We supply gait labs, and they keep asking for a powered exoskeleton for both legs that they can run their own walking experiments on. We'd build about 20 a year, to order. It has to drive hip, knee and ankle in the walking direction, while the wearer keeps the balance. Each joint needs 60 N m in every stride, 30 N m continuously, 80 N m for a moment, and 100°/s. People must be able to sit down and stand up in it: hip 90° forward and 20° back, knee 90°, ankle 20° each way. The labs want every joint's angle and torque, plus heel and toe contact, on their own computer, by wire or wireless.

Wearers weigh up to 100 kg, stand 1.65 to 1.80 m tall and keep their own shoes on, 270 to 300 mm long. Allow for hips that differ by 60 mm in width and 40 mm in depth. All of it, with battery and phone, should weigh 17.2 kg, walk for 90 minutes on a charge, and pass between treadmill rails 800 mm apart. The phone is our terrain camera (158 x 77 x 8 mm, 0.21 kg). It sits on the chest and must tilt from level to 45° down.

It's used indoors, by people who sweat, and the labs repair it themselves with hand tools. A leg can push 200 N against whatever holds it, and all the wearer's weight can land on one heel. A helper may pull up with 300 N on one side. Between sessions it hangs from a hoist with 12 mm hooks; allow 600 N on one hook. The hoist never carries the wearer. Whoever walks behind must be able to kill the drives with one push, and they mustn't restart by themselves. A loaded joint must then neither lock nor drop freely. Keep fingers and clothes out of the joints.

The designer's answer:

**What sizes the machine**

The stride torque of 60 N m, reversed at every step, sizes gears, arms and bars. The 100 kg wearer sizes the foot. At 20 machines a year I need 120 drives, so one drive should serve all six joints, with few pieces that differ, such as the ankle's arm. No piece should need an injection mould.

**Six equal joints**

1. **Drives sit at the joints.** Motors on the back with pull cables would lighten the legs. But 60 N m on a 50 mm pulley radius is 1.2 kN in a cable, and six joints need twelve of them, most crossing a moving hip. Their friction would also spoil the torque control. I accept the heavier legs.

2. **A flat motor and a 160:1 strain wave gear, size 20.** At 75% efficiency, 60 N m asks 60 / (160 x 0.75) = 0.5 N m of the motor, which peaks at 0.95. A 50:1 gear would ask 1.6 N m. Motor and gear share one axis, in a drive about 117 mm long, guard included.

| Every joint | Needed | Available |
|---|---|---|
| Continuous | 30 N m | 0.295 x 160 x 0.75 = 35 N m |
| Stride | 60 N m | 60 N m, set by the gear |
| Moment | 80 N m | 95 N m, set by the gear |
| Speed | 100°/s | 3,200 rpm / 160 = 120°/s |

3. **One crossed roller bearing carries each output.** Its static tilting moment is 8.36 kN x 21 mm = 176 N m. My worst estimate at the hip is 89 N m, still to be tested. Both rings are clamped over picked shims. Two 5 mm dowels on a 22 mm circle pass the torque: 95 N m / 22 mm = 4.3 kN each, or 220 MPa in hardened steel.

4. **Torque is measured on the output arm.** Motor current would include the gear's loss. The 28 x 8 mm arm sees 60,000 / (8 x 28² / 6) = 57 MPa at its edges and up to 57 x 8 / 14 = 33 MPa at its strain gauges, a clear signal. The ankle's arm is titanium, which stretches 72 / 114 = 63% as much as aluminium, so its board is set for that. Their flat lead crosses the joint as a two-turn coil. A potentiometer, belted 2:1, turns 270° of its 340° over the hip's 135°.

5. **Stops are enclosed.** Hardened 8 mm pins run in a housing track that the arm's disc closes with a 0.5 mm gap. They meet its ends about 3° past the controller's range.

**Legs that fit many people**

6. **Serrated bars set the length.** Two plain screws 20 mm apart would have to hold 60 N m / 20 mm = 3 kN each by friction. That asks about 20 kN of clamping, too much for an M5. So 90° teeth at 2.5 mm pitch hold length and torque, and the screws only press them together. The 8 mm bars narrow to 21 mm, where 60 N m gives 60,000 / (8 x 21² / 6) = 102 MPa. They step inward by 17 mm at the thigh and 7 mm at the shank to follow the leg.

7. **Cuffs are half stiff, half springy.** The outer half is 3 mm aluminium. The inner half is polypropylene, which bends aside to let the leg in and follows its girth under a hook-and-loop strap.

8. **Weight goes into the floor, not the bars.** The shoe stands on a 16 mm stack of tread, plate and insole. Carrying the wearer through the frame would load every bearing with up to 1,000 N. Two 6 mm dowels, 47 mm apart, pass the ankle's torque to a steel bracket: 95 N m / 47 mm = 2 kN each. Three screws clamp it.

**A frame round the hips**

9. **Two L-shaped side bars bolt to one rear bar.** Slots and spare holes set each side from 10 mm in to 30 mm out. A row of holes sets depth in 18 mm steps over 54 mm. Uprights carry the trunk wings, whose ribs grip them so that the hip's torque doesn't hang on screws alone. Lifting eyes stand on the uprights, and handles on the side bars.

**Power that stops safely**

10. **The battery slides onto the back.** It holds 10.8 Ah at 19.2 V. Walking takes an estimated 5 A and the logic 0.5 A, so it lasts 10.8 / 5.5 = 2 h.

11. **The stop button is on top of the battery**, within reach of whoever walks behind. Its two contacts each drop one of two relays in series, and only a separate start button re-arms them. I use no brakes, since a locked knee can throw the wearer. Each joint board shorts its motor instead, so the joint sinks slowly.

12. **Each leg's cables run as a chain** from controller to hip, knee and ankle, with a slack loop at every joint. A 15 A fuse guards each leg's 16 A plugs. Battery, leg and signal ports have three codings, so no plug fits a port of another kind. Coloured sleeves tell the two legs apart.

**How the pieces are made**

- Ankle arms: milled titanium 6Al-4V, left bare, since sweat doesn't attack it.
- Housings, hip and knee arms, hip blocks, uprights, side and rear bars: milled 7075-T6, anodised black or clear against sweat. Bearing and gear seats are bored in one set-up.
- Hubs and rings: turned. Small holes are drilled in jigs.
- Leg bars, stiff cuffs and soles: laser-cut and rolled, which asks for wide bends. The bars' teeth are then milled. The side bar's 12 mm inside radius is too tight for this alloy, so it is milled.
- Ankle brackets, strap loops and strap clamps: laser-cut stainless steel. Tumbling rounds the edges that touch webbing.
- Covers, cases, wings and saddle: sintered nylon, with inserts where screws come out often.
- Straps and pads: cut and sewn or glued. Liners are pressed hot between two forms.
- Bought: motors, gear sets, bearings, potentiometers, connectors, cells, relays, switches, eyes and fasteners.

**Order of assembly**

1. Ream each ankle arm with its bracket, and keep them as a pair.
2. Fit bearing, shims, hub and retainer, then the output arm with its belt, then gear and motor.
3. Screw on the carrier with sockets and board. Plug in every lead in the open, then close cover and guard.
4. Bolt up the hip frame, hang the drives, and join them with bars, cuffs and feet.
5. Fit wings, straps, controller and battery, then the cables.

To change a knee drive, undo four bar screws, two cuff brackets and two plugs.

**Check against the brief**

- Torque: motor and gear give it by calculation, but the gear has nothing to spare at 60 N m, which its supplier must confirm, and the bars' teeth miss it (see below). Motor heat under the cover is to be tested.
- Speed: 120°/s at 19.2 V, but under 100°/s below 16 V, and the boards run down to 14.3 V. That lower limit must rise, to a voltage still to be worked out for 60 N m and 15 A a leg, then tested.
- Travel: met. Hip 105° forward and 30° back against 90° and 20°, knee 105° against 90°, ankle 30° each way against 20°. The battery reaches 322 mm behind the hip axis, or 358 mm at the deepest setting, so sitting down takes a stool without a back.
- Height: met. Thigh 390 to 455 mm and shank 400 to 465 mm suit about 1.60 to 1.87 m, against 1.65 to 1.80 m.
- Shoes: met, 260 to 315 mm against 270 to 300 mm.
- Hip width and depth: the ranges are met, 80 and 54 mm against 60 and 40 mm. The rear bar's slots are partly bare at the widest setting, so its strength there is to be tested.
- Rails: met. At the widest setting the drives span 2 x (185 + 110 + 30) = 650 mm, and the cable loops about 700 mm, against 800 mm.
- **Mass: missed.** I estimate 19.5 kg against 17.2 kg. Six full-size drives are the price of one common joint. Every joint needs the same 60 N m, so none can shrink. Can the labs accept the extra 2.3 kg, and what wider toothed ends and stronger ankle brackets will add?
- Running time: 2 h calculated; current to be tested.
- 200 N on a cuff: to be tested. The shortest lap holds 25 cm² x 10 N/cm² = 250 N against about 130 N, but that grip is assumed.
- **Weight on one heel: missed.** I estimate 333 MPa in the ankle arm. Aluminium 7075 yields at 503, but a heel lands at every step, and this alloy's fatigue limit is 159. So the arm is milled from titanium 6Al-4V, whose limit is about 500, or 500 / 333 = 1.5 times the stress. An aluminium arm with that reserve would have to be 500 / 159 = 3.1 times as strong. The heel bends it mostly sideways, so it would be 8 x √3.1 = 14 mm thick, which would leave 8 / 14 = 57% of the torque signal and take 6 mm more room at the ankle. The same bending passes into the 60 x 5 mm bracket, which would see up to 333 x (28 x 8²) / (60 x 5²) = 398 MPa, and stainless 304 yields at about 215. So the bracket must be thicker or of a stronger steel, by how much is still to be worked out, before both take a fatigue test.
- 300 N on a handle: to be proof-loaded. At its tip it pulls the M8 screw with 300 x 80 / 12 = 2 kN.
- 600 N on a hook: the eye is rated at 140 kg and its hole is 20 mm wide. The frame is to be proof-loaded.
- Measurements: angle, torque and foot contact are wired in, and reach the lab's computer by wire through a service port. There is no radio. Accuracy is to be tested.
- Phone: met, from 59° up to 73° down, against level to 45° down.
- Stop and restart: one push, then a separate start. Sinking is to be tested; I estimate 11°/s under 60 N m, and under 40°/s with no battery. This damps a fall but doesn't hold the wearer. So the wearer also wears a fall harness on its own ceiling line, apart from the machine's hoist, and the manual forbids starting the drives without it. Both must hold wearer and machine together, 100 + 19.5 kg and what the stronger pieces will add, so at least 125 kg; the harness's fit with the trunk brace is to be tested.
- Fingers and clothes: the stops are closed in; clothing is to be tested.
- Sweat: not shown. The masked tooth roots are bare, and the rivets and the drive covers' screws are blackened steel. The roots need a coating that spares their fatigue strength, and these rivets and screws must be stainless.
- Repair with hand tools: partly met. Drives, boards, bars and feet unscrew. Sewn straps, riveted loops and shimmed bearings need more than that, and a spare ankle arm must come with its bracket. So we supply finished spares that fit with hand tools: hip and knee drives, ankle drives with their feet, and cuffs and wings with their straps.

Other weak spots: the tooth roots reach an estimated 154 MPa against a fatigue limit of 159, so they are rounded, masked in anodising, and need a fatigue test. That 3% is too little where a break can drop the wearer, so this need is **missed**. The toothed ends and the cuff brackets round them must be wider and heavier. By how much is still to be worked out, along with room for the screws in the hip blocks and the cables beside the bars. The slim battery connector carries 23 A while the wearer stands up, and its supplier must confirm that.

The wider toothed ends, stronger ankle brackets, coated tooth roots, stainless rivets and cover screws, and higher voltage limit aren't in the model that follows. It can't be released for wearers until they are, the harness is proven, and the load, fatigue and stop tests named above are passed.

design.py (build123d, millimetres) builds the pieces and their assembly, and ends with product, the parts list, where each made piece names the folder of its shop programs. Its other words: bodies: what moves as one, the first standing still; joins: how the copies of a body hold; joints: a tree, each at 0 in the pose drawn; couples: gears, screws, belts and cables; cables: drawn only; order: each copy with the way it comes from, and how far; show: about six seconds of the product at work; carries: the load of its use; yearly: how many are made in a year; spec: the ratings, loads, sizes and flows of such a product; drives: what moves each axis; tools: tool points with their payload; balances: it walks, flies, swims or balances; tolerances: datums, sizes and fits that matter, by piece. Part 1 of 4:

FILE: design.py
"""Lower-body powered exoskeleton: six strain wave drives, a hip frame with trunk brace, battery and controller."""
import math
from collections import defaultdict, namedtuple

from build123d import *


# ---- Skeleton: x forward, y to the wearer's left, z up; trunk sizes count from the middle of the hip axis
RIGHT, LEFT = -1, 1
THIGH, SHANK, ANKLE_HEIGHT = 400, 410, 90
INNER_FACE = {"hip": 185, "knee": 155, "ankle": 135}  # from the middle to the heads of each drive's hub screws
TRAVEL = {"hip": (-30, 105), "knee": (-5, 105), "ankle": (-30, 30)}  # flexion counts positive
FORWARD = {"hip": 1, "knee": -1, "ankle": 1}  # the way that flexion swings the lower link
POSE = {RIGHT: {"hip": 15, "knee": 5, "ankle": -10}, LEFT: {"hip": -10, "knee": 10, "ankle": 15}}
HIP_HEIGHT = ANKLE_HEIGHT + THIGH * math.cos(math.radians(POSE[RIGHT]["hip"])) + SHANK * math.cos(math.radians(POSE[RIGHT]["ankle"]))

# ---- Fasteners; every screw in tapped metal is set with thread locker
PITCH = {3: 0.5, 4: 0.7, 5: 0.8, 8: 1.25}
CLEAR = {3: 3.4, 4: 4.5, 5: 5.5, 8: 9}
CAP_HEAD = {3: (5.5, 2.5), 5: (8.5, 4), 8: (13, 6)}  # ISO 4762: head, key
BUTTON_HEAD = {3: (5.7, 1.65, 2), 4: (7.6, 2.2, 2.5), 5: (9.5, 2.75, 3)}  # ISO 7380: head, height, key
SUNK_HEAD = {3: (6.72, 2), 4: (8.96, 2.5), 5: (11.2, 3)}  # ISO 10642: head, key
LOCK_NUT = {5: (8, 4.7, 6.2), 8: (13, 6.8, 9.2)}  # ISO 7040: across flats, hexagon, height
INSERT_L, INSERT_HOLE_L = 6, 7.5
TAPPING_PILOT = 2.3
RIVET_D, RIVET_HOLE = 4, 4.2
WASHER_D, WASHER_BORE, WASHER_T = 15, 5.3, 1.2  # ISO 7093 M5
PLAIN_WASHER, HANDLE_WASHER = (5.3, 10, 1), (8.4, 24, 2)  # ISO 7089 M5 and ISO 7093 M8: bore, outside, thickness
LEAD_IN = 0.5
SLIP = 0.03  # comes off each pilot
PIN_PRESS, DOWEL_PRESS, DOWEL_SLIP = 0.03, 0.02, 0.01  # undersize reamers for pressed pins, and an oversize one where a thin wall must stay round

# ---- Drive: z runs outward along the axis from the heads of the hub screws, y up the fixed arm
DRUM_D, END_D, DRIVE_L, CONE_Z, COVER_WALL, COVER_PLAY = 100, 46, 110, 68, 2, 0.3
NOTCH_Z, NOTCH_SIDE, NOTCH_EDGE, NOSE_D, NOSE_Z, NOSE_WALL = 61, 18, 1.5, 65, 76, 1.5
SOCKET_R, SOCKET_ANGLES, SOCKET_THREAD, SOCKET_PITCH = 40.5, (90, 180), 12, 1  # M12 x 1, IEC 61076-2
SOCKET_Z = NOTCH_Z - COVER_WALL - COVER_PLAY
SOCKET_PANEL, SOCKET_NECK, SOCKET_FLATS, SOCKET_PLAY, SOCKET_NUT_FLATS, SOCKET_NUT_T = 5, 8.5, 10.5, 0.2, 14, 2.5
SOCKET_D, SOCKET_H, SOCKET_TAIL, PLUG_L, ELBOW_H, ELBOW_L = 14.5, 13, 10, 46, 23, 30
ELBOW_W, BOOT_RIBS, SUPPLY_PLUG = 13, (38, 40.5, 43), (11, 8.5, 6.5)  # the supply plug's barrel, boot and tail are slimmer
ARM_W, ARM_T, ARM_L, ARM_CORNER = 28, 8, 140, 5
ARM_Z, ARM_DISC_D, ARM_BOSS_D, ARM_BOSS_FLAT, ARM_BLEND, ARM_ROOT = -4, 74, 40, 19, 8, 20  # the output arm keeps its full thickness into its disc
ARM_FACE = ARM_Z + ARM_T
ARM_POCKET_R, ARM_POCKET_W, ARM_POCKET_ARC, ARM_POCKET_DEEP = 27, 15, 150, 6  # saves weight behind the hub
BAR_SCREWS, CUFF_SCREWS, HIP_SCREWS = (110, 130), (100, 120), (90, 110)  # from the axis
SERRATION_PITCH, SERRATION_DEEP, SERRATION_START = 2.5, 0.9, 70  # 90 degree teeth across every arm but the ankle arms hold length and torque without play; their depth counts to where the flanks cross
SERRATION_ROOT = 0.5  # the roots bend in every stride, so they are round, and masked in anodising
SERRATION_MESH = 2 * SERRATION_DEEP - SERRATION_PITCH / 2  # how far two serrated faces sink into each other
ANKLE_PAD_W, ANKLE_PAD_H, ANKLE_SCREW_R, ANKLE_SCREWS, SPOT_FACE = 60, 16, 63, (-13, 0, 13), (12, 1)
ANKLE_DOWELS, ANKLE_DOWEL_D, ANKLE_DOWEL_L = (-23.5, 23.5), 6, 12  # they pass the torque, and the screws only clamp
ANKLE_DOWEL_PILOT, ANKLE_DOWEL_SLIP = 5.8, 0.02  # arm and bracket are reamed as a pair; the bracket's holes are then eased, so that the foot comes off
GAUGE_R, GAUGE_W, GAUGE_L, GAUGE_T = 48, 16, 10, 1.6
BELT_Z, HOUSING_Z = 5, 9
FLANGE_Z = HOUSING_Z + ARM_T
COLLAR_Z = FLANGE_Z + 2  # the collar centres the cover
HUMP_R, HUMP_FOOT = ARM_W / 2, (31, 30)
BEARING_BORE, BEARING_D, BEARING_W, BEARING_PITCH, BEARING_TOP, LIP_D = 30, 55, 10, 42, 21, 45
SHIM_T, BEARING_NIP = 0.1, 0.02  # each ring is gauged in its seat and takes the shim that stands 0.01 to 0.03 proud, so the screws clamp it and still close the joint
BEARING_Z = BEARING_TOP - SHIM_T - BEARING_W
GEAR_FLOOR_Z, HUB_Z = BEARING_TOP - BEARING_NIP, BEARING_Z + BEARING_NIP
SPLINE_THREAD_L = 6  # blind, so that no grease passes
HUB_FLANGE_D, HUB_FLANGE_T, HUB_PILOT_D, HUB_PILOT_L = 37, 2, 12, 4
HUB_PCD, HUB_SCREW_SPREAD, DOWEL_D, DOWEL_L, DOWEL_Z = 22, 52, 5, 24, 3.5
GEAR_RATIO, GEAR_D, GEAR_L, GEAR_PITCH_D, SPLINE_W, SPLINE_PCD, SPLINE_SCREWS = 160, 70, 14, 50.8, 6, 62, 12  # size 20
FLEX_Z, FLEX_BOSS_D, FLEX_BOSS_T, FLEX_WALL = BEARING_TOP + HUB_FLANGE_T, 32, 2.5, 0.6
GEAR_TOP = FLEX_Z + GEAR_L
SPLINE_Z = GEAR_TOP - SPLINE_W
RETAINER_BORE, RETAINER_LIP = 53, 1.5
SPLINE_PIN_D, SPLINE_PIN_L, SPLINE_PIN_Z = 3, 20, 16
CLAMP_Z, CLAMP_D, CLAMP_T = FLEX_Z + FLEX_BOSS_T, 31, 4
WAVE_T, WAVE_BORE, WAVE_PCD, WAVE_SCREWS = 5, 18, 27, 4
SHAFT_D, SHAFT_FLAT, SHAFT_Z, SET_SCREW_Z, SHAFT_HUB_D, SHAFT_HUB_TOP = 8, 3.5, 30.5, 33, 34, 40
KEY_W, KEY_L, KEY_Z, KEY_SEAT, KEYWAY_R = 2, 6, 35, 1.2, 5  # DIN 6885
RIM_D, RIM_Z, LOBE_R, LOBE_D, LOBE_BLEND, LOBE_ANGLES, LOBE_THREAD_L = 79, 35, 42, 7, 3.5, (20, 110, 200, 290), 9
O_RING_BORE, O_RING_CORD, O_GROOVE_W, O_GROOVE_DEEP = 73, 1.5, 2.1, 1.15
PLATE_FLOOR_Z, MOTOR_Z, MOTOR_D, MOTOR_L, MOTOR_PILOT_D, MOTOR_PCD, MOTOR_SCREWS = 40.5, 43.5, 60, 30, 22, 44, 3
STACK_Z, STACK_L = 8.5, 16.5
CARRIER_ANGLES, CARRIER_FOOT_T, CARRIER_TAB_W, ROTOR_GAP, SHROUD_WALL, ROOF_Z = (70, 160, 250, 340), 3, 22, 0.8, 1.4, 75.5
LEAD_WINDOW_ANGLE, LEAD_WINDOW = -48, (20, 6)
STOP_R, STOP_D, STOP_L, STOP_PLAY, OVERTRAVEL = 29, 8, 12, 0.6, 3  # hard stops in a closed track, just past the controller's range
STOP_ARC = TRAVEL["hip"][1] - TRAVEL["hip"][0] + 2 * OVERTRAVEL
RUNNING_GAP, TRACK_BORE, TRACK_RELIEF_ARC, BELT_GATE = 0.5, 52, 130, 38
TRACK_Z = ARM_FACE + RUNNING_GAP
COVER_SCREW_R, COVER_SCREW_ANGLES, COVER_BOSS_D, COVER_COUNTERBORE = 46, (57, 123, 224, 316), 8, (6, 3)
LEAD_HOLE_R, LEAD_HOLE_ANGLE, LEAD_HOLE_D, LEAD_GROMMET_L, LEAD_GROMMET_BORE = 45, 66, 4, 5.5, 2.8
RIBBON_T, RIBBON_WAY, RIBBON_BED, RIBBON_PASS_R = 0.2, 3, 0.6, 30  # the gauge's lead is a flat flexible cable, 2.5 wide with four cores
COIL_D, COIL_HUB_D, COIL_TURNS = 34, 16, 2  # it crosses the joint as a clock spring, in a closed well of the arm
BELT_PITCH, BELT_W, BELT_TEETH, BELT_LAND, BELT_BACK, TOOTH_DEEP = 2, 3, 108, 0.25, 0.4, 0.75  # GT2
OUTPUT_TEETH, SENSOR_TEETH, SENSOR_R, PULLEY_W = 72, 36, 52.75, 3.5
POT_D, POT_H, POT_THREAD, POT_PITCH, POT_SHAFT_D, POT_FLAT, POT_SCREW_Z = 22, 12, 10, 0.75, 6, 2.5, 2.5
POT_LUG_R, POT_LUG_D, POT_PLAY, POT_NUT_FLATS, POT_NUT_T, POT_WELL_D, POT_WELL_Z = 7.5, 2, 0.1, 12, 2, 18, 12.5
GUARD_T, GUARD_WALL, GUARD_EAR, PULLEY_FLANGE_D = 2, 1.2, 3, 48
GUARD_FLOOR, HUB_END = ARM_Z - RUNNING_GAP, BEARING_Z - HUB_PILOT_L
PIVOT_D, PIVOT_L, PIVOT_THREAD_L, PIVOT_HEAD, PIVOT_PLAY, HUB_THREAD_L = 4, 10, 7, (7, 3), 0.3, 8.5  # a shoulder screw in the output hub steadies the middle of the guard
BOARD_T, XT30_H, XT60_H, LEAD_NOTCH = 1.6, 14, 23, 7  # heights of the mated plugs
JOINT_BOARD_Z, JOINT_BOARD_D, JOINT_BOARD_NOSE_D, JOINT_BOARD_SIDE = 84, 73, 54, 21
JOINT_BOARD_PCD = 44
JOINT_TERMINALS = {"top pair": (21, 45), "top notch": (35, 33), "top bus": (33, 17), "potentiometer": (33, 0), "hall": (33, -17), "motor": (24, -45), "gauge": (33, -70), "foot": (33, -90),
                   "rear bus": (33, -107), "rear notch": (35, -123), "rear pair": (21, -135)}  # radius and angle

# ---- Leg bars, cuffs and straps
BAR_T, BAR_WAIST, BAR_START, BAR_HEAD_END, BAR_TAPER_END, BAR_KINK, BAR_BEND_R = 8, 21, 74, 142, 170, 162, 70
BAR_SLOT, BAR_SLOT_W = (82.5, 135), 5.8  # each end sets 5 shorter to 27.5 longer: thigh 390 to 455, shank 400 to 465, for wearers of 1.6 to 1.87 m
TICKS, TICK_L, TICK_W, TICK_DEEP, TICK_OUT, SCALE_BORDER = range(115, 141, 5), (6, 3.5), 0.28, 0.3, 10.5, 2.5
THIGH_HOLE_R, THIGH_HOLE_D = 152, 4  # above the knee, for a second cable tie
BRACKET_W, BRACKET_L, BRACKET_WEB, CHANNEL_PLAY = 40, 54, 5, 0.2
BRACKET_LIP = ARM_T  # the lips key the bracket to the arm
CUFF_T, PAD_T, CUFF_FLAT, CUFF_TAB, CUFF_TAB_R, CUFF_CORNER, CUFF_RIVET = 3, 6, 29, 26, 26, 10, 9
CUFF_LAP, LAP_RIVETS = 16, (-14, 14)  # where the springy inner leaf is riveted on
PAD_BORDER = 3  # the pad shows all round its cuff
Cuff = namedtuple("Cuff", "width back height centre tab_angle strap_drop lap tail")  # lap: how far the strap lies on the leaf's hook tape; tail: what stands off behind
CUFFS = {"Upper thigh": Cuff(166, 88, 62, 120, 32, 0, 150, 15), "Lower thigh": Cuff(138, 59, 54, 110, 35, 0, 130, 20),
         "Calf": Cuff(128, 63, 58, 120, 38, 0, 100, 60), "Ankle": Cuff(96, 50, 54, 100, 40, 12, 110, 80)}
WEB_T, LEG_WEB, TRUNK_WEB, FOOT_WEB, HOOK_TAPE_W = 1.5, 25, 38, 50, 50
FOLD_R, FOLD_SEAT, FOLD_EYE, PLY = 1.5 * WEB_T, 1.1, (5.5, 11), WEB_T + 0.5  # a strap's turn round the bar of its loop, and the pitch of its plies with their pile
FOLD_STRAIGHT = FOLD_EYE[1] + 2 * WEB_T
SEWN_LAP = 1.5  # in widths of the webbing, under a box stitch
LOOP_T, LOOP_SLOT, LOOP_BAR, LOOP_NOSE = 2, 4.5, 4.5, 7.5
LOOP_REACH = {LEG_WEB: 17.5, TRUNK_WEB: 24}  # from the rivet to the bar
CABLE_D, TIE_W, TIE_T, MARKER_L, MARKER_WALL = 7.5, 3.6, 1, 18, 0.6

# ---- Foot: x forward, y up from the floor, z across
SOLE_Y, HEEL_X, BALL_X, TOE_L, TOE_SPRING, SOLE_BEND_R, SOLE_W, HEEL_W, WAIST_X = 80, -68, 128, 92, 10, 60, 104, 84, (30, 52)
TREAD_T, SOLE_T, INSOLE_T, LEAD_GAP = 6, 5, 5, 5
SOLE_TOP = TREAD_T + SOLE_T
STIRRUP_T, STIRRUP_BEND_R, STIRRUP_TOP, SOLE_SCREWS = 5, 7.5, 38, (36, 48)
INSTEP_X, INSTEP_H, INSTEP_TUCK, FOOT_RING_H, FOOT_RING_GAP, HEEL_STRAP_H, HEEL_STRAP_RISE = 80, 98, 28, 54, 8, 44, 8
INSTEP_LAP, HEEL_LAP, TOE_LAP, FOOT_TAB_LAP, HEEL_SEAM = 110, 140, 90, 25, 40  # hook and loop lets heel and toe out for shoes of 260 to 315 mm
STRAP_CLAMP_W, STRAP_CLAMP_T, STRAP_CLAMP_Y, STRAP_CLAMP_SCREWS = 12, 3, 41, (-14, 14)  # bars that squeeze the strap ends onto the sole plate
SENSOR_D, SENSOR_T, SENSOR_X = 20, 0.4, (-46, 108)

# ---- Hip frame
FRAME_Z, FRAME_H, SIDE_T, SIDE_FRONT, SIDE_BACK, SIDE_END_Y, SIDE_BEND_R = 90, 40, 8, 26, -192, 107, 16
SIDE_Y = INNER_FACE["hip"] + HOUSING_Z  # outer face
FRAME_ROWS, DEPTH_HOLES, WIDTH_HOLES, DEPTH_STOP_X = (-9, 9), (-61, -43, -25, -7, 11), (116, 136, 156), -96
DEPTH_TICK_D, DEPTH_TICK_L = 1.5, 4  # a tick at both edges marks each pair of holes
DEPTH_SCREWS, WIDTH_SCREWS = DEPTH_HOLES[1:3], WIDTH_HOLES[1:]
REAR_T, REAR_L, REAR_SLOT = 8, 348, (126, 166)  # each side bar sets 10 in or out, and 30 out on its inner holes
WIDTH_TRAVEL = WIDTH_SCREWS[0] - REAR_SLOT[0]
BLOCK_X, BLOCK_Z, BLOCK_T, BLOCK_CORNER, BLOCK_COUNTERBORE = (-52, 20), (70, 120), 16, 4, (9.5, 5)
BLOCK_SEAT, BLOCK_RELIEF = ARM_T - SERRATION_MESH, (4, 1)  # the teeth run out into a groove
UPRIGHT_X, UPRIGHT_W, UPRIGHT_T, UPRIGHT_Z = sum(DEPTH_SCREWS) / 2, 34, 20, (70, 205)
UPRIGHT_NECK, UPRIGHT_SHOULDER = 22, (110, 122)
UPRIGHT_Y = SIDE_Y - SIDE_T - UPRIGHT_T  # inner face
WING_SCREWS, CASE_SCREWS, EYE_THREAD_L = (90, 130, 168), (156, 180), 15
EYE_D, EYE_BAR, EYE_RISE, EYE_COLLAR_D, EYE_SHIM_T = 36, 8, 18.2, 20, 0.5  # DIN 580 M8; a shim is picked so that it comes tight with its hole fore and aft
EYE_AT = (UPRIGHT_X, UPRIGHT_Y + UPRIGHT_T / 2, UPRIGHT_Z[1] + EYE_SHIM_T)
HANDLE_X, HANDLE_D, HANDLE_L, HANDLE_COUNTERBORE, HANDLE_EDGE = -157, 24, 80, (15, 11), 1.5
SADDLE_X, SADDLE_HALF, SADDLE_Z, SADDLE_CREST, SADDLE_CREST_HALF = (-212, -184), 120, (68, 116), 146, 55
SADDLE_TIE_Y, TIE_BAR, TIE_TUNNEL = 112, 4, (5, 2)
ADAPTOR_HALF, ADAPTOR_Z, ADAPTOR_TONGUE, ADAPTOR_SCREW_Y, ADAPTOR_WEB = 75, (92, 152), 44, 30, 5
RAIL_NECK, RAIL_HEAD, RAIL_STOP, RAIL_NECK_T, RAIL_T, RAIL_Z, SLIDE_PLAY = 112, 126, 142, 6, 11, (-48, 58), 0.3
RAIL_LOCK_X, RAIL_LOCK_Z, RAIL_NOTCH, LOCK_L = (RAIL_NECK_T + RAIL_T) / 2, 36, (3, 9), 40
SLOT_FLARE, SLOT_FLARE_L, RAIL_LEAD_IN = 2.5, 7, 2

# ---- Battery: from the middle of the box's front face
BOX_X, BOX_Z, BOX_D, BOX_W, BOX_H, BOX_WALL, BOX_CORNER = -232, 100, 90, 200, 120, 3, 4
LID_SCREWS, RAIL_SCREWS = (186, 106), (70, 84)
LID_HOLE = 3.8  # takes up what two prints stray over the lid's diagonal
CELL_D, CELL_PITCH, PACK_L, PACK_X, PACK_Y, PACK_W, PACK_H, PACK_PAD_T = 26, 26.8, 72, -8, 26, 134, 108, 10  # the lid squeezes the pad by 30%
STOP_AT, STOP_HOLE, STOP_TRAVEL = (-33, -70), 22.3, 4  # 22 mm panel hole, IEC 60947-5-1
GROMMET_X, GROMMET_HOLE, SUPPLY_D = -34, 12, 6
RELAYS_AT, FUSE_AT, FUSE_WAYS, FITTING_BOSS = [(-57, -6), (-83.5, -6)], (-62, -47), (-11, 9, 19), 9
RESISTOR_AT, RESISTOR_SCREWS = (-63, -83.5, 27), (-15, 15)
SWITCH_AT, CHARGE_AT = (-70, -78), (-70, -56)  # in the underside
BEZEL_H, BUTTON_D, BUTTON_TRAVEL, BUTTON_TAIL = 2, 9, 1.5, 16

# ---- Controller: x forward, y up, z outward from the right upright
CASE_AT, CASE_L, CASE_H, CASE_Z, CASE_WALL, CASE_CORNER = (-15, 181), 96, 76, (8, 47), 2.5, 5
CASE_LID_SCREWS, CASE_SOCKET_Z, CASE_SOCKET_BOSS = (CASE_L - 9, CASE_H - 9), 37, SOCKET_PANEL - CASE_WALL
CASE_SOCKETS = {"supply": (-CASE_L / 2, -3, 180), LEFT: (-6, -CASE_H / 2, 270), RIGHT: (16, -CASE_H / 2, 270),
                "service": (CASE_L / 2, -12, 0), "start": (CASE_L / 2, 14, 0)}
MAIN_BOARD, MAIN_BOARD_Z, MAIN_BOARD_SCREWS, MAIN_BOARD_CORNER = (84, 64), 17, (74, 54), 6
BUZZER_AT, SOUND_HOLE, SOUND_PCD = (26, 21), 2.5, 8
MAIN_PAIRS = {"supply": (-22, -6, 90), LEFT: (-3.2, -18, 180), RIGHT: (16, -18, 180)}  # place and angle of the drive pairs' sockets
MAIN_TERMINALS = {"supply": (-34, 10, 90), LEFT: (-18, -27, 0), RIGHT: (27, -27, 0), "service": (30, -14, 90), "start": (37, 1, 90)}  # of the thin cores'

# ---- Trunk brace
TORSO = [(-20, 112, 132, 170), (40, 111, 132, 167), (100, 110, 130, 160), (160, 113, 128, 157),
         (220, 118, 128, 160), (280, 123, 128, 164), (340, 128, 128, 167), (400, 132, 128, 169)]  # height, front, back, half width
TORSO_FULLNESS, WING_T, LINER_T = 2.6, 3, 8
WING_OUTLINE = [(-80, 340, 30), (-20, 376, 120), (60, 368, 120), (113, 345, 18), (96, 140, 22), (40, 104, 40), (8, 8, 22), (-62, 14, 50), (-90, 90, 120)]
LINER_RIM = (14, 14, 14, 0, 12, 13, 13, 13, 10)  # how far the liner stands out along each edge
SEAT_D, SEAT_H, SEAT_DEEP = 14, 3, 4
SPINE_EDGE = [(24, 62, 5), (24, 114, 10), (18, 126, 10), (24, 232, 30), (7, 300, 5)]  # half width, height, radius of the rib that lies on the upright
SPINE_CHEEK, SPINE_CHEEK_TOP, SPINE_PLAY, WING_WASHER_Y = 8, 203, 0.1, 160  # its cheeks take the hip's torque off the screws
Belt = namedtuple("Belt", "height seat_angle reach laps")  # the laps of its left and right end; the short ones are sewn, the others hook and loop
TRUNK_SEAM = SEWN_LAP * TRUNK_WEB
BELTS = {"Chest": Belt(290, 45, 133, (80, 80)), "Belly": Belt(188, 46, 124, (TRUNK_SEAM, 120)),
         "Upper back": Belt(290, 120, -138, (TRUNK_SEAM, 150)), "Lower back": Belt(200, 122, -136, (TRUNK_SEAM, 150))}
BELLY_PAD, BACK_PAD, BACK_PAD_RISE, PAD_CORNER = (100, 66), (150, 100), 20, 26
BACK_TAB_L, BACK_TAB_AT = 120, (-100, 178)  # a tab with a spare loop hangs from the back pad to the right
BELLY_SPARE, BELLY_SPARE_ANGLE, STRAP_TAIL_L, STRAP_TAIL_DROOP = 76, 10, 68, 42
SHOULDER_Y, SHOULDER_LEAN, SHOULDER_LAP, SHOULDER_SPARE = 42, 6, 16, 100  # the spare end lets the strap out by 80, and it draws in as far
SHOULDER_LINE = [(122, 185, 80), (72, 298, 60), (-40, 298, 70)]  # forward, height over the chest strap, radius
SHOULDER_RISE, SLIDER_DROP, SLIDER_GAP, SLIDER_RIM, SLIDER_T = (45, 150), 36, 8, 3, 6
PHONE, PHONE_TILT, PHONE_CORNER, PHONE_EDGE = (158, 77, 8), 28, 11, 2.5
MOUNT_REACH, MOUNT_BASE, MOUNT_RIVET_Y, MOUNT_KNUCKLE, CRADLE_W, CRADLE_GAP, CRADLE_RISE = 28, (4, 44, 44), 16, (15, 8), 32, 14, 6
MOUNT_CHEEK, THUMB_L = 3, 20

ALONG_Y = Plane((0, 0, 0), (1, 0, 0), (0, 1, 0))
ON_FLOOR = (Align.CENTER, Align.CENTER, Align.MIN)
HANGING = (Align.CENTER, Align.CENTER, Align.MAX)


# ======== Shared features
def polar(radius, angle):
    return radius * math.cos(math.radians(angle)), radius * math.sin(math.radians(angle))


def bolt_circle(diameter, count, start=0):
    return [polar(diameter / 2, start + 360 * k / count) for k in range(count)]


def corners(width, height):
    return [(u * width / 2, v * height / 2) for u in (-1, 1) for v in (-1, 1)]


def posts(points, d, z0, z1, mode=Mode.ADD, plane=Plane.XY):
    """Cylinders at points of a plane, between two heights."""
    with Locations(*[plane.location * Pos(x, y, min(z0, z1)) for x, y in points]):
        Cylinder(d / 2, abs(z1 - z0), align=ON_FLOOR, mode=mode)


def holes(points, d, z0, z1, plane=Plane.XY):
    posts(points, d, z0, z1, Mode.SUBTRACT, plane)


def blind_threads(points, d, length, plane):
    """Tapped holes down from a plane, drilled three pitches deeper."""
    holes(points, d, -length, 0, plane)
    holes(points, d - PITCH[d], -length - 3 * PITCH[d], 0, plane)


def countersinks(points, d, plane=Plane.XY):
    """Seats for ISO 10642 heads; the screws point along the plane's normal."""
    head = SUNK_HEAD[d][0]
    with Locations(*[plane.location * Pos(x, y) for x, y in points]):
        Cone(head / 2, d / 2, (head - d) / 2, align=ON_FLOOR, mode=Mode.SUBTRACT)


def block(xs, ys, zs, mode=Mode.ADD):
    with Locations((sum(xs) / 2, sum(ys) / 2, sum(zs) / 2)):
        Box(*(abs(b - a) for a, b in (xs, ys, zs)), mode=mode)


def serrate(places, plane):
    """V grooves with round roots along a plane's x, at these places on its y, in the metal under it."""
    with BuildSketch(Plane(plane.origin, plane.y_dir, plane.x_dir), mode=Mode.PRIVATE) as grooves:
        with Locations(*[(y, 0) for y in places]):
            RegularPolygon(SERRATION_DEEP, 4)
        fillet(grooves.vertices().group_by(Axis.Y)[0], SERRATION_ROOT)
    extrude(grooves.sketch, amount=ARM_W, both=True, mode=Mode.SUBTRACT)


def half_section(*points):
    """Sketch of (radius, height) points, to be revolved about z."""
    with BuildSketch(Plane.XZ) as sketch:
        Polygon(*points, align=None)
    return sketch.sketch


def arc_slot(radius, middle, arc, width):
    """Sketch of a slot whose end centres lie on an arc about the axis."""
    with BuildSketch(mode=Mode.PRIVATE) as slot:
        SlotArc(Edge.make_circle(radius, start_angle=middle - arc / 2, end_angle=middle + arc / 2), width)
    return slot.sketch


def left_of(way):
    return Vector(-way.Y, way.X)


def ways(path):
    return [(Vector(*b[:2]) - Vector(*a[:2])).normalized() for a, b in zip(path, path[1:])]


def bends(path):
    """The arcs of a path of (x, y) ends and (x, y, radius) corners: start, centre, and angle to the left."""
    arcs = []
    for (x, y, radius), before, after in zip(path[1:-1], ways(path), ways(path)[1:]):
        turn = math.atan2(before.cross(after).Z, before.dot(after))
        start = Vector(x, y) - before * radius * math.tan(abs(turn) / 2)
        centre = start + left_of(before) * math.copysign(radius, turn)
        if arcs and (arcs[-1][1] - centre).length < 1e-6:
            arcs[-1][2] += math.degrees(turn)
        else:
            arcs.append([start, centre, math.degrees(turn)])
    return arcs


def beside(path, gap):
    """The path that runs gap to the left of this one."""
    runs = ways(path)
    shifted = []
    for point, before, after in zip(path, [runs[0], *runs], [*runs, runs[-1]]):
        at = Vector(*point[:2]) + left_of(before + after) * (gap / (1 + before.dot(after)))
        shifted.append((at.X, at.Y, *[radius - math.copysign(1, before.cross(after).Z) * gap for radius in point[2:]]))
    return shifted


def path_edges(path):
    edges, at = [], Vector(*path[0])
    for start, centre, angle in bends(path):
        middle, end = (centre + (start - centre).rotate(Axis.Z, angle * share) for share in (0.5, 1))
        edges += [Edge.make_line(at, start), Edge.make_three_point_arc(start, middle, end)]
        at = end
    return [*edges, Edge.make_line(at, Vector(*path[-1]))]


def strip(path, thickness):
    """Edge-on section of a bent strip about its centre line."""
    one, other = beside(path, thickness / 2), beside(path, -thickness / 2)
    return Face(Wire([*path_edges(one), Edge.make_line(one[-1], other[-1]), *path_edges(other[::-1]), Edge.make_line(other[0], one[0])]))


def strip_corners(part, path, thickness):
    """The short edges at the four corners of a strip."""
    at_end = lambda edge: min(math.dist((edge.center().X, edge.center().Y), end) for end in (path[0], path[-1])) < 0.01
    return [edge for edge in part.edges() if abs(edge.length - thickness) < 0.01 and at_end(edge)]


def rounded_outline(points):
    """Face inside a ring of (x, y, radius) corners."""
    start = tuple((a + b) / 2 for a, b in zip(points[0][:2], points[-1][:2]))
    return Face(Wire(path_edges([start, *points, start])))


def mirrored_outline(edge):
    """Face between a row of (x, y, radius) corners and its mirror image."""
    return rounded_outline(edge + [(-x, y, radius) for x, y, radius in edge[::-1]])


def flat(vector, *radius):
    return (vector.X, vector.Y, *radius)


def crossing(a, way_a, b, way_b):
    return a + way_a * ((b - a).cross(way_b).Z / way_a.cross(way_b).Z)


def cut_short(path, length, tail=2 * WEB_T):
    """A path as far as this length along it; one that ends in a bend leaves it by a straight tail."""
    at, runs = Vector(*path[0]), ways(path)
    for k, (_, _, radius) in enumerate(path[1:-1]):
        (start, centre, angle), = bends(path[k:k + 3])
        straight, arc = (start - at).length, radius * math.radians(abs(angle))
        if length < straight + WEB_T:
            return [*path[:k + 1], flat(at + runs[k] * length)]
        if length < straight + arc + WEB_T:
            angle *= min(1, (length - straight) / arc)
            reach = radius * math.tan(math.radians(abs(angle)) / 2)
            corner = start + runs[k] * reach
            return [*path[:k + 1], flat(corner, radius), flat(corner + runs[k].rotate(Axis.Z, angle) * (reach + tail))]
        at, length = centre + (start - centre).rotate(Axis.Z, angle), length - straight - arc
    return [*path[:-1], flat(at + runs[-1] * length)]


def turned_back(path, hand, lap, radius=FOLD_R, eye=FOLD_EYE):
    """A strap's path, with its start turned round a bar on its left or right hand and laid back on itself for this lap."""
    start, way = Vector(*path[0]), ways(path)[0]
    out, back = left_of(way) * hand, start + way * (FOLD_SEAT - radius)
    lying = beside(cut_short(path, eye[1] + lap), hand * PLY)
    return [*lying[:0:-1], flat(start + way * eye[1] + out * PLY, 3), flat(start + way * eye[0] + out * 2 * radius, 3),
            flat(back + out * 2 * radius, radius), flat(back, radius), *path[1:]]


# ======== Drive: made pieces
CENTRE = [(0, 0)]
NOTCH_ANGLE = sum(SOCKET_ANGLES) / 2
SENSOR_AT = [(0, SENSOR_R)]
SPLINE_HOLES = bolt_circle(SPLINE_PCD, SPLINE_SCREWS, 180 / SPLINE_SCREWS)
HUB_HOLES = [at for way in (-1, 0, 1) for at in bolt_circle(HUB_PCD, 2, way * HUB_SCREW_SPREAD)]
SPLINE_PIN_HOLES = bolt_circle(SPLINE_PCD, 2)
DOWEL_HOLES = bolt_circle(HUB_PCD, 2, 90)
WAVE_HOLES = bolt_circle(WAVE_PCD, WAVE_SCREWS, 45)
MOTOR_HOLES = bolt_circle(MOTOR_PCD, MOTOR_SCREWS)
LOBE_HOLES = [polar(LOBE_R, angle) for angle in LOBE_ANGLES]
CARRIER_HOLES = [polar(LOBE_R, angle) for angle in CARRIER_ANGLES]
COVER_HOLES = [polar(COVER_SCREW_R, angle) for angle in COVER_SCREW_ANGLES]
SOCKET_HOLES = [polar(SOCKET_R, angle) for angle in SOCKET_ANGLES]
DRIVE_PORTS = [Plane((x, y, SOCKET_Z), x_dir=(y, -x, 0)) for x, y in SOCKET_HOLES]
JOINT_BOARD_HOLES = bolt_circle(JOINT_BOARD_PCD, 3, NOTCH_ANGLE)
LEAD_HOLE, RIBBON_PASS = [polar(LEAD_HOLE_R, LEAD_HOLE_ANGLE)], [(0, -RIBBON_PASS_R)]
POT_LUG_HOLE = [(0, SENSOR_R + POT_LUG_R)]
BAR_HOLES, CUFF_HOLES, HIP_HOLES = ([(0, r) for r in screws] for screws in (BAR_SCREWS, CUFF_SCREWS, HIP_SCREWS))
FIXED_ARM_HOLES = sorted({*BAR_HOLES, *HIP_HOLES})
ARM_GROOVES = [SERRATION_START + k * SERRATION_PITCH for k in range(round((ARM_L - SERRATION_START) / SERRATION_PITCH) + 1)]
ANKLE_HOLES, ANKLE_DOWEL_HOLES = ([(x, -ANKLE_SCREW_R) for x in row] for row in (ANKLE_SCREWS, ANKLE_DOWELS))


def stop_holes(joints, senses=(-1, 1)):
    """Where the pins stand in an arm that meet the ends of the housing's track just past these joints' travel."""
    swings = [sense * end for joint in joints for end in TRAVEL[joint] for sense in senses]
    return [polar(STOP_R, angle) for angle in sorted({270 - swing + math.copysign(STOP_ARC / 2 - OVERTRAVEL, swing) for swing in swings})]


ARM_STOP_HOLES, ANKLE_STOP_HOLES = stop_holes(("hip", "knee")), stop_holes(("ankle",))


def track_room():
    """What lies inside the housing's track wall: the pulley, the stop pins' slot, and the gate for the belt."""
    with BuildSketch(mode=Mode.PRIVATE) as room:
        Circle(TRACK_BORE / 2)
        add(arc_slot(STOP_R, 270, STOP_ARC, STOP_D + STOP_PLAY))
        add(arc_slot(STOP_R, 90, TRACK_RELIEF_ARC, STOP_D + STOP_PLAY))
        Rectangle(BELT_GATE, SENSOR_R, align=(Align.CENTER, Align.MIN))
    return room.sketch


def drum_outline(inset=0):
    """The drum, with the hump over the potentiometer."""
    with BuildSketch() as outline:
        Circle(DRUM_D / 2 - inset)
        with Locations(*SENSOR_AT):
            Circle(HUMP_R - inset)
        x, y = polar(HUMP_R - inset, 32)
        foot_x, foot_y = HUMP_FOOT[0] - inset, HUMP_FOOT[1] - inset / 2
        Polygon((foot_x, foot_y), (x, SENSOR_R + y), (-x, SENSOR_R + y), (-foot_x, foot_y), align=None)
    return outline.sketch


def rim_outline(lobes=LOBE_HOLES):
    with BuildSketch() as outline:
        Circle(RIM_D / 2)
        with Locations(*lobes):
            Circle(LOBE_D / 2)
        roots = [v for v in outline.vertices() if abs(math.hypot(v.X, v.Y) - RIM_D / 2) < 0.01 and min(math.dist((v.X, v.Y), p) for p in lobes) < LOBE_D]
        fillet(roots, LOBE_BLEND)
    return outline.sketch


def make_gear_housing():
    seat, gear = BEARING_D / 2, GEAR_D / 2
    with BuildPart() as housing:
        with BuildSketch(Plane.XY.offset(HOUSING_Z)) as flange:
            add(drum_outline())
            Rectangle(ARM_W, ARM_L, align=(Align.CENTER, Align.MIN))
            fillet(flange.vertices().group_by(Axis.Y)[-1], ARM_CORNER)
            fillet([v for v in flange.vertices() if HUMP_FOOT[1] < v.Y < BAR_START], ARM_BLEND)
        extrude(amount=ARM_T)
        with BuildSketch(Plane.XY.offset(FLANGE_Z)):
            Circle(DRUM_D / 2 - COVER_WALL - COVER_PLAY)
            with Locations(*COVER_HOLES):
                Circle(COVER_BOSS_D / 2 + COVER_PLAY, mode=Mode.SUBTRACT)
            with Locations(*SENSOR_AT):
                Circle(POT_D / 2 + 1, mode=Mode.SUBTRACT)
        extrude(amount=COLLAR_Z - FLANGE_Z)
        extrude(Plane.XY.offset(FLANGE_Z) * rim_outline(), amount=RIM_Z - FLANGE_Z)
        with BuildSketch(Plane.XY.offset(TRACK_Z)):  # the arm's disc closes this track, so no finger or cloth reaches a stop
            Circle(ARM_DISC_D / 2)
            add(track_room(), mode=Mode.SUBTRACT)
        extrude(amount=HOUSING_Z - TRACK_Z)
        bores = half_section((0, HOUSING_Z), (LIP_D / 2, HOUSING_Z), (LIP_D / 2, BEARING_Z), (seat, BEARING_Z), (seat, GEAR_FLOOR_Z - LEAD_IN), (seat + LEAD_IN, GEAR_FLOOR_Z),
                             (gear, GEAR_FLOOR_Z), (gear, RIM_Z - LEAD_IN), (gear + LEAD_IN, RIM_Z), (0, RIM_Z))
        revolve(bores, Axis.Z, mode=Mode.SUBTRACT)
        with BuildSketch(Plane.XY.offset(RIM_Z)):
            Circle((O_RING_BORE + O_RING_CORD + O_GROOVE_W) / 2)
            Circle((O_RING_BORE + O_RING_CORD - O_GROOVE_W) / 2, mode=Mode.SUBTRACT)
        extrude(amount=-O_GROOVE_DEEP, mode=Mode.SUBTRACT)
        blind_threads(SPLINE_HOLES, 3, SPLINE_THREAD_L, Plane.XY.offset(GEAR_FLOOR_Z))
        blind_threads(LOBE_HOLES, 3, LOBE_THREAD_L, Plane.XY.offset(RIM_Z))
        holes(SPLINE_PIN_HOLES, SPLINE_PIN_D, SPLINE_PIN_Z - 0.5, GEAR_FLOOR_Z)
        holes(SPLINE_PIN_HOLES, SPLINE_PIN_D - 0.2, SPLINE_PIN_Z - 1, GEAR_FLOOR_Z)
        holes(SENSOR_AT, POT_WELL_D, HOUSING_Z, POT_WELL_Z)
        serrate(ARM_GROOVES, Plane.XY.offset(FLANGE_Z))
        for points, d in ((COVER_HOLES, CLEAR[3]), (LEAD_HOLE, LEAD_HOLE_D), (SENSOR_AT, POT_THREAD + POT_PLAY), (POT_LUG_HOLE, POT_LUG_D + POT_PLAY), (FIXED_ARM_HOLES, 5), (CUFF_HOLES, 4)):
            holes(points, d, HOUSING_Z, COLLAR_Z)
        holes(COVER_HOLES[2:], COVER_COUNTERBORE[0], HOUSING_Z, HOUSING_Z + COVER_COUNTERBORE[1])
    return housing.part


def make_output_arm(ankle=False):
    length = ANKLE_SCREW_R if ankle else ARM_L
    with BuildPart() as arm:
        with BuildSketch(Plane.XY.offset(ARM_Z)) as outline:
            Circle(ARM_DISC_D / 2)
            Rectangle(ARM_W, length, align=(Align.CENTER, Align.MAX))
            fillet([v for v in outline.vertices() if -ARM_DISC_D / 2 < v.Y < -1], ARM_ROOT)
            if ankle:
                with Locations((0, -ANKLE_SCREW_R)):
                    RectangleRounded(ANKLE_PAD_W, ANKLE_PAD_H, ARM_CORNER)
                fillet([v for v in outline.vertices() if abs(abs(v.X) - ARM_W / 2) < 0.01 and v.Y < -GAUGE_R], ARM_BLEND)
            else:
                fillet(outline.vertices().group_by(Axis.Y)[0], ARM_CORNER)
        extrude(amount=ARM_T)
        posts(CENTRE, ARM_BOSS_D, ARM_FACE, BEARING_Z)
        block((ARM_BOSS_FLAT, ARM_BOSS_D), (-ARM_W, ARM_W), (ARM_FACE, BEARING_Z), Mode.SUBTRACT)  # drives the pulley
        holes(CENTRE, COIL_D, ARM_Z, 0)
        with BuildSketch(Plane.XY.offset(ARM_Z)):
            add(arc_slot(ARM_POCKET_R, 90, ARM_POCKET_ARC, ARM_POCKET_W))
        extrude(amount=ARM_POCKET_DEEP, mode=Mode.SUBTRACT)
        holes(RIBBON_PASS, LEAD_HOLE_D, ARM_Z, ARM_FACE)
        block((-RIBBON_WAY / 2, RIBBON_WAY / 2), (-RIBBON_PASS_R, 0), (ARM_Z, ARM_Z + RIBBON_BED), Mode.SUBTRACT)
        pilot = HUB_PILOT_D / 2
        revolve(half_section((0, 0), (pilot, 0), (pilot, BEARING_Z - LEAD_IN), (pilot + LEAD_IN, BEARING_Z), (0, BEARING_Z)), Axis.Z, mode=Mode.SUBTRACT)
        holes(HUB_HOLES, CLEAR[4], 0, BEARING_Z)
        countersinks(HUB_HOLES, 4)
        holes(DOWEL_HOLES, DOWEL_D - DOWEL_PRESS, DOWEL_Z - 0.5, BEARING_Z)
        holes(DOWEL_HOLES, DOWEL_D - 0.2, DOWEL_Z - 1, BEARING_Z)
        holes(ANKLE_STOP_HOLES if ankle else ARM_STOP_HOLES, STOP_D - DOWEL_PRESS, ARM_Z, ARM_FACE)
        if ankle:
            holes(ANKLE_DOWEL_HOLES, ANKLE_DOWEL_D - DOWEL_PRESS, ARM_Z, ARM_FACE)
            holes(ANKLE_HOLES, CLEAR[5], ARM_Z, ARM_FACE)
            holes(ANKLE_HOLES, SPOT_FACE[0], ARM_FACE - SPOT_FACE[1], ARM_FACE)
            countersinks(ANKLE_HOLES, 5, Plane((0, 0, ARM_FACE - SPOT_FACE[1]), (-1, 0, 0), (0, 0, -1)))
        else:
            holes([(0, -r) for r in BAR_SCREWS], 5, ARM_Z, ARM_FACE)
            holes([(0, -r) for r in CUFF_SCREWS], 4, ARM_Z, ARM_FACE)
            serrate([-r for r in ARM_GROOVES], Plane.XY.offset(ARM_FACE))
    return arm.part


def make_ankle_arm():
    return make_output_arm(ankle=True)


def make_output_hub():
    with BuildPart() as hub:
        posts(CENTRE, BEARING_BORE, HUB_Z, BEARING_TOP)
        chamfer(hub.edges().sort_by(Axis.Z)[0], LEAD_IN)
        posts(CENTRE, HUB_FLANGE_D, BEARING_TOP, FLEX_Z)
        posts(CENTRE, HUB_PILOT_D - SLIP, HUB_END, FLEX_Z + HUB_PILOT_L)
        ends = hub.edges().filter_by(GeomType.CIRCLE).sort_by(Axis.Z)
        chamfer([ends[0], ends[-1]], LEAD_IN)
        holes(HUB_HOLES, CLEAR[4], BEARING_Z, FLEX_Z)
        holes(DOWEL_HOLES, DOWEL_D + DOWEL_SLIP, BEARING_Z, FLEX_Z)
        blind_threads(CENTRE, 3, HUB_THREAD_L, -Plane.XY.offset(HUB_END))
    return hub.part


def make_bearing_retainer():
    with BuildPart() as ring:
        posts(CENTRE, GEAR_D - 2 * SLIP, BEARING_TOP, SPLINE_Z)
        chamfer(ring.edges().filter_by(GeomType.CIRCLE), LEAD_IN)
        holes(CENTRE, LIP_D, BEARING_TOP, SPLINE_Z)
        holes(CENTRE, RETAINER_BORE, BEARING_TOP + RETAINER_LIP, SPLINE_Z)
        holes(SPLINE_HOLES, CLEAR[3], BEARING_TOP, SPLINE_Z)
        holes(SPLINE_PIN_HOLES, SPLINE_PIN_D - PIN_PRESS, BEARING_TOP, SPLINE_Z)
    return ring.part


def make_clamp_ring():
    with BuildPart() as ring:
        posts(CENTRE, CLAMP_D, 0, CLAMP_T)
        chamfer(ring.edges().filter_by(GeomType.CIRCLE), LEAD_IN)
        holes(CENTRE, HUB_PILOT_D, 0, CLAMP_T)
        holes(HUB_HOLES, 4, 0, CLAMP_T)
        holes(DOWEL_HOLES, CLEAR[DOWEL_D], 0, CLAMP_T)
    return ring.part


def make_shaft_hub():
    with BuildPart() as hub:
        posts(CENTRE, WAVE_BORE - SLIP, SHAFT_Z, GEAR_TOP)
        posts(CENTRE, SHAFT_HUB_D, GEAR_TOP, SHAFT_HUB_TOP)
        chamfer(hub.edges().sort_by(Axis.Z)[0], LEAD_IN)
        holes(CENTRE, SHAFT_D, SHAFT_Z, SHAFT_HUB_TOP)
        chamfer(hub.edges().filter_by(GeomType.CIRCLE).group_by(Axis.Z)[-1], LEAD_IN)
        holes(WAVE_HOLES, 3, GEAR_TOP, SHAFT_HUB_TOP)
        holes([(0, SET_SCREW_Z)], 3, 0, WAVE_BORE, Plane.YZ)
        block((-KEYWAY_R, 0), (-KEY_W / 2, KEY_W / 2), (SHAFT_Z, SHAFT_HUB_TOP), Mode.SUBTRACT)
    return hub.part


def make_motor_plate():
    gear, pilot = GEAR_D / 2, MOTOR_PILOT_D / 2
    with BuildPart() as plate:
        extrude(Plane.XY.offset(RIM_Z) * rim_outline(LOBE_HOLES + CARRIER_HOLES), amount=MOTOR_Z - RIM_Z)
        bores = half_section((0, RIM_Z), (gear + LEAD_IN, RIM_Z), (gear, RIM_Z + LEAD_IN), (gear, PLATE_FLOOR_Z), (pilot, PLATE_FLOOR_Z),
                             (pilot, MOTOR_Z - LEAD_IN), (pilot + LEAD_IN, MOTOR_Z), (0, MOTOR_Z))
        revolve(bores, Axis.Z, mode=Mode.SUBTRACT)
        holes(LOBE_HOLES + MOTOR_HOLES, CLEAR[3], RIM_Z, MOTOR_Z)
        holes(CARRIER_HOLES, 3, RIM_Z, MOTOR_Z)
        countersinks(MOTOR_HOLES, 3, Plane.XY.offset(PLATE_FLOOR_Z))
    return plate.part


def pitch_radius(teeth):
    return teeth * BELT_PITCH / (2 * math.pi)


def pulley_outline(teeth):
    tip = pitch_radius(teeth) - BELT_LAND
    with BuildSketch() as outline:
        Circle(tip)
        with PolarLocations(tip, teeth):
            SlotOverall(2 * TOOTH_DEEP, 1.2, mode=Mode.SUBTRACT)
    return outline.sketch


def make_output_pulley():
    with BuildPart() as pulley:
        extrude(Plane.XY.offset(BELT_Z) * pulley_outline(OUTPUT_TEETH), amount=PULLEY_W)
        posts(CENTRE, PULLEY_FLANGE_D, ARM_FACE, BELT_Z)
        with BuildSketch():
            Circle(ARM_BOSS_D / 2 + 0.1)
            with Locations((ARM_BOSS_FLAT + 0.1, 0)):
                Rectangle(ARM_W, ARM_W, align=(Align.MIN, Align.CENTER), mode=Mode.SUBTRACT)
        extrude(amount=HOUSING_Z, mode=Mode.SUBTRACT)
    return pulley.part

def make_belt_guard():
    """A hood over the belt and a still plate between the arm's disc and the wearer; it leads the gauge's cable from its hub up a tube of its own."""
    ear_z = HOUSING_Z - GUARD_EAR

    def hood(wall=0):
        radius, foot = HUMP_R - RUNNING_GAP + wall, BELT_GATE / 2 + 2 + wall
        with BuildSketch(mode=Mode.PRIVATE) as outline:
            with Locations(*SENSOR_AT):
                Circle(radius)
            x, y = polar(radius, 13)
            Polygon((foot, TRACK_BORE / 2), (x, SENSOR_R + y), (-x, SENSOR_R + y), (-foot, TRACK_BORE / 2), align=None)
        return outline.sketch

    with BuildPart() as guard:
        extrude(Plane.XY.offset(GUARD_FLOOR - GUARD_T) * hood(GUARD_T), amount=HOUSING_Z - GUARD_FLOOR + GUARD_T)
        with BuildSketch(Plane.XY.offset(ear_z)):
            with Locations((0, COVER_HOLES[0][1])):
                SlotCenterToCenter(2 * COVER_HOLES[0][0], COVER_BOSS_D)
        extrude(amount=GUARD_EAR)
        extrude(Plane.XY.offset(GUARD_FLOOR) * hood(), amount=ARM_W, mode=Mode.SUBTRACT)
        holes(CENTRE, ARM_DISC_D + 2 * RUNNING_GAP, GUARD_FLOOR, HOUSING_Z)
        posts(CENTRE, ARM_DISC_D + 2 * RUNNING_GAP, GUARD_FLOOR - GUARD_T, GUARD_FLOOR)
        fillet(guard.faces().sort_by(Axis.Z)[0].edges(), GUARD_WALL)
        posts(CENTRE, COIL_HUB_D, GUARD_FLOOR, -RUNNING_GAP)
        holes(CENTRE, PIVOT_D + 2 * PIVOT_PLAY, GUARD_FLOOR - GUARD_T, 0)
        holes(CENTRE, PIVOT_HEAD[0] + 1, GUARD_FLOOR - GUARD_T, HUB_END - PIVOT_L + PIVOT_PLAY)
        posts(LEAD_HOLE, RIBBON_WAY + 2 * GUARD_WALL, GUARD_FLOOR, HOUSING_Z)
        holes(LEAD_HOLE, RIBBON_WAY, GUARD_FLOOR - RIBBON_BED, HOUSING_Z)
        with Locations(Rot(0, 0, LEAD_HOLE_ANGLE)):
            block((COIL_HUB_D / 2 - RIBBON_BED, LEAD_HOLE_R), (-RIBBON_WAY / 2, RIBBON_WAY / 2), (GUARD_FLOOR - RIBBON_BED, 0), Mode.SUBTRACT)
        holes(COVER_HOLES[:2], CLEAR[3], ear_z, HOUSING_Z)
    return guard.part


def panel_neck(plane, depth, play=0, mode=Mode.ADD):
    """The threaded neck of a panel part, with two flats against turning, or with play its hole."""
    with BuildSketch(plane, mode=Mode.PRIVATE) as neck:
        Circle((SOCKET_THREAD + play) / 2)
        Rectangle(SOCKET_FLATS + play, 2 * SOCKET_THREAD, mode=Mode.INTERSECT)
    extrude(neck.sketch, amount=-depth, mode=mode)


def socket_fork(plane, length):
    """A seat that is open toward the plane's y, so that a socket slides in with its nut, leads and inner plugs on it."""
    panel_neck(plane, SOCKET_PANEL, SOCKET_PLAY, Mode.SUBTRACT)
    with Locations(plane.location):
        Box(SOCKET_FLATS + SOCKET_PLAY, length, SOCKET_PANEL, align=(Align.CENTER, Align.MIN, Align.MAX), mode=Mode.SUBTRACT)


def make_board_carrier():
    """Shrouds the rotor and holds board and sockets on the motor plate, so that a drive is wired with its cover off."""
    bore, side = MOTOR_D + 2 * ROTOR_GAP, NOTCH_SIDE + COVER_WALL + COVER_PLAY
    ceiling, reach = MOTOR_Z + MOTOR_L + ROTOR_GAP, DRUM_D / 2 - COVER_WALL - COVER_PLAY
    with BuildPart() as carrier:
        posts(CENTRE, bore + 2 * SHROUD_WALL, MOTOR_Z, ROOF_Z)
        with BuildSketch(Plane.XY.offset(MOTOR_Z)):
            for angle in CARRIER_ANGLES[:2]:
                SlotCenterToCenter(2 * LOBE_R, LOBE_D, rotation=angle)
        extrude(amount=CARRIER_FOOT_T)
        with BuildSketch(Plane.XY.offset(SOCKET_Z)):
            for angle in SOCKET_ANGLES:
                Rectangle(DRUM_D, CARRIER_TAB_W, rotation=angle, align=(Align.MIN, Align.CENTER))
            Circle(reach, mode=Mode.INTERSECT)
        extrude(amount=-SOCKET_PANEL)
        holes(CENTRE, bore, MOTOR_Z, ceiling)
        block((-DRUM_D, side), (-side, DRUM_D), (SOCKET_Z, ROOF_Z), Mode.SUBTRACT)  # here the cover's nose is the shroud
        block((0, side), (-side, 0), (ceiling, ROOF_Z))
        posts(CENTRE, NOSE_D - 2 * (NOSE_WALL + COVER_PLAY), ceiling, ROOF_Z)
        posts(JOINT_BOARD_HOLES, 7, ROOF_Z, JOINT_BOARD_Z - BOARD_T)
        holes(JOINT_BOARD_HOLES, TAPPING_PILOT, ceiling, JOINT_BOARD_Z)
        holes(CARRIER_HOLES, CLEAR[3], MOTOR_Z, MOTOR_Z + CARRIER_FOOT_T)
        with Locations(Rot(0, 0, LEAD_WINDOW_ANGLE) * Pos(bore / 2, 0, MOTOR_Z)):
            Box(6, *LEAD_WINDOW, align=ON_FLOOR, mode=Mode.SUBTRACT)
        for plane in DRIVE_PORTS:
            socket_fork(plane, SOCKET_D)
    return carrier.part


def cover_body(wall=0):
    """The cover's skin, or with a wall the room inside it."""
    drum, side, nose_wall = DRUM_D / 2 - wall, NOTCH_SIDE + wall, NOSE_WALL * bool(wall)
    floor = NOTCH_Z - wall
    with BuildPart(mode=Mode.PRIVATE) as notch:
        block((-DRUM_D, side), (-side, DRUM_D), (floor, DRIVE_L + 1))
        block((0, side), (-side, 0), (floor, DRIVE_L + 1), Mode.SUBTRACT)
        nose = NOSE_D / 2 - nose_wall
        revolve(half_section((0, floor), (nose, floor), (nose, NOSE_Z), (END_D / 2 + 1 - nose_wall, DRIVE_L + 1), (0, DRIVE_L + 1)), Axis.Z, mode=Mode.SUBTRACT)
    with BuildPart(mode=Mode.PRIVATE) as hump:
        extrude(Plane.XY.offset(FLANGE_Z) * drum_outline(wall), amount=POT_H + 6 - wall)
    with BuildPart(mode=Mode.PRIVATE) as body:
        revolve(half_section((0, FLANGE_Z), (drum, FLANGE_Z), (drum, CONE_Z - wall / 4), (END_D / 2 - wall / 2, DRIVE_L - wall), (0, DRIVE_L - wall)), Axis.Z)
        rims = body.edges().filter_by(GeomType.CIRCLE).sort_by(Axis.Z)
        fillet(rims[1], 8 - wall)
        if not wall:
            fillet(body.edges().filter_by(GeomType.CIRCLE).sort_by(Axis.Z)[-1], 1.5)
        add(hump.part)
        add(notch.part, mode=Mode.SUBTRACT)
        if not wall:
            fillet(body.edges().filter_by(GeomType.CIRCLE).filter_by_position(Axis.Z, floor - 0.1, floor + 0.1).group_by(SortBy.RADIUS)[-1], NOTCH_EDGE)
    return body.part


def make_right_cover():
    with BuildPart() as cover:
        add(cover_body())
        add(cover_body(COVER_WALL), mode=Mode.SUBTRACT)
        posts(COVER_HOLES, COVER_BOSS_D - 0.2, FLANGE_Z, FLANGE_Z + 10)
        holes(COVER_HOLES, 4, FLANGE_Z, FLANGE_Z + INSERT_HOLE_L)
        holes(SOCKET_HOLES, SOCKET_D + 2 * SOCKET_PLAY, SOCKET_Z, NOTCH_Z)
    return cover.part


def make_left_cover():
    with BuildPart() as cover:
        add(make_right_cover())
        mirror(about=Plane.YZ, mode=Mode.REPLACE)
    return cover.part


def joint_terminal(name, setback=0):
    """A terminal's place and angle on the joint board."""
    radius, angle = JOINT_TERMINALS[name]
    angle = JOINT_TERMINALS["motor"][1] - angle
    return (*polar(radius - setback, angle), angle)


def make_joint_board():
    """Seen from the motor, with the cover's notch toward -x."""
    with BuildPart() as board:
        with BuildSketch() as outline:
            Circle(JOINT_BOARD_D / 2)
            with Locations((JOINT_BOARD_SIDE * math.sqrt(2), 0)):
                RectangleRounded(DRUM_D, DRUM_D, NOTCH_SIDE, rotation=135, align=Align.MIN, mode=Mode.SUBTRACT)
            Circle(JOINT_BOARD_NOSE_D / 2)
            fillet([v for v in outline.vertices() if abs(v.Y) > 1], 1.5)
        extrude(amount=BOARD_T)
        holes(bolt_circle(JOINT_BOARD_PCD, 3, 180), 3.2, 0, BOARD_T)
        holes([joint_terminal(name)[:2] for name in ("top notch", "rear notch")], LEAD_NOTCH, 0, BOARD_T)
    return board.part


# ======== Drive: bought units
def make_bearing_ring(outer):
    track, middle, roller = BEARING_PITCH / 2, BEARING_W / 2, 2.7
    edge, land = (BEARING_D / 2, track + 0.25) if outer else (BEARING_BORE / 2, track - 0.05)
    with BuildPart() as ring:  # the crossed rollers are one ridge on the inner ring
        revolve(half_section((edge, 0), (land, 0), (land, middle - roller), (land + roller, middle), (land, middle + roller), (land, BEARING_W), (edge, BEARING_W)), Axis.Z)
        chamfer(ring.edges().filter_by(GeomType.CIRCLE).group_by(SortBy.RADIUS)[-1 if outer else 0], LEAD_IN)
    return ring.part


def make_circular_spline():
    with BuildPart() as ring:
        posts(CENTRE, GEAR_D, SPLINE_Z, GEAR_TOP)
        chamfer(ring.edges().filter_by(GeomType.CIRCLE), 0.3)
        holes(CENTRE, GEAR_PITCH_D + 0.1, SPLINE_Z, GEAR_TOP)  # 322 fine teeth
        holes(SPLINE_HOLES, 3.5, SPLINE_Z, GEAR_TOP)
        holes(SPLINE_PIN_HOLES, SPLINE_PIN_D, SPLINE_Z, GEAR_TOP)
    return ring.part


def make_flexspline():
    bore, boss, cup, floor = HUB_PILOT_D / 2, FLEX_BOSS_D / 2, GEAR_PITCH_D / 2 - 0.2, FLEX_Z + 0.6
    with BuildPart() as spline:
        revolve(half_section((bore, FLEX_Z), (boss, FLEX_Z), (boss, floor), (cup - 1, floor), (cup, floor + 1), (cup, GEAR_TOP), (cup - FLEX_WALL, GEAR_TOP),
                             (cup - FLEX_WALL, floor + 1.3), (cup - 1.3, floor + FLEX_WALL), (boss, floor + FLEX_WALL), (boss, CLAMP_Z), (bore, CLAMP_Z)), Axis.Z)
        holes(HUB_HOLES, CLEAR[4], FLEX_Z, CLAMP_Z)
        holes(DOWEL_HOLES, DOWEL_D, FLEX_Z, CLAMP_Z)
    return spline.part


def make_wave_generator():
    low, ball_circle = GEAR_TOP - WAVE_T, 42
    with BuildPart() as cam:  # its ellipse of a few tenths is drawn round
        posts(CENTRE, GEAR_PITCH_D - 2 * FLEX_WALL - 0.7, low, GEAR_TOP)
        with BuildSketch(Plane.XY.offset(GEAR_TOP)):  # the gap between the races, with the balls
            Circle(ball_circle / 2 + 1.4)
            Circle(ball_circle / 2 - 1.4, mode=Mode.SUBTRACT)
            with PolarLocations(ball_circle / 2, 23):
                Circle(1.8, mode=Mode.SUBTRACT)
        extrude(amount=-WAVE_T / 2, mode=Mode.SUBTRACT)
        holes(CENTRE, WAVE_BORE, low, GEAR_TOP)
        holes(WAVE_HOLES, CLEAR[3], low, GEAR_TOP)
        countersinks(WAVE_HOLES, 3, Plane.XY.offset(low))
    return cam.part
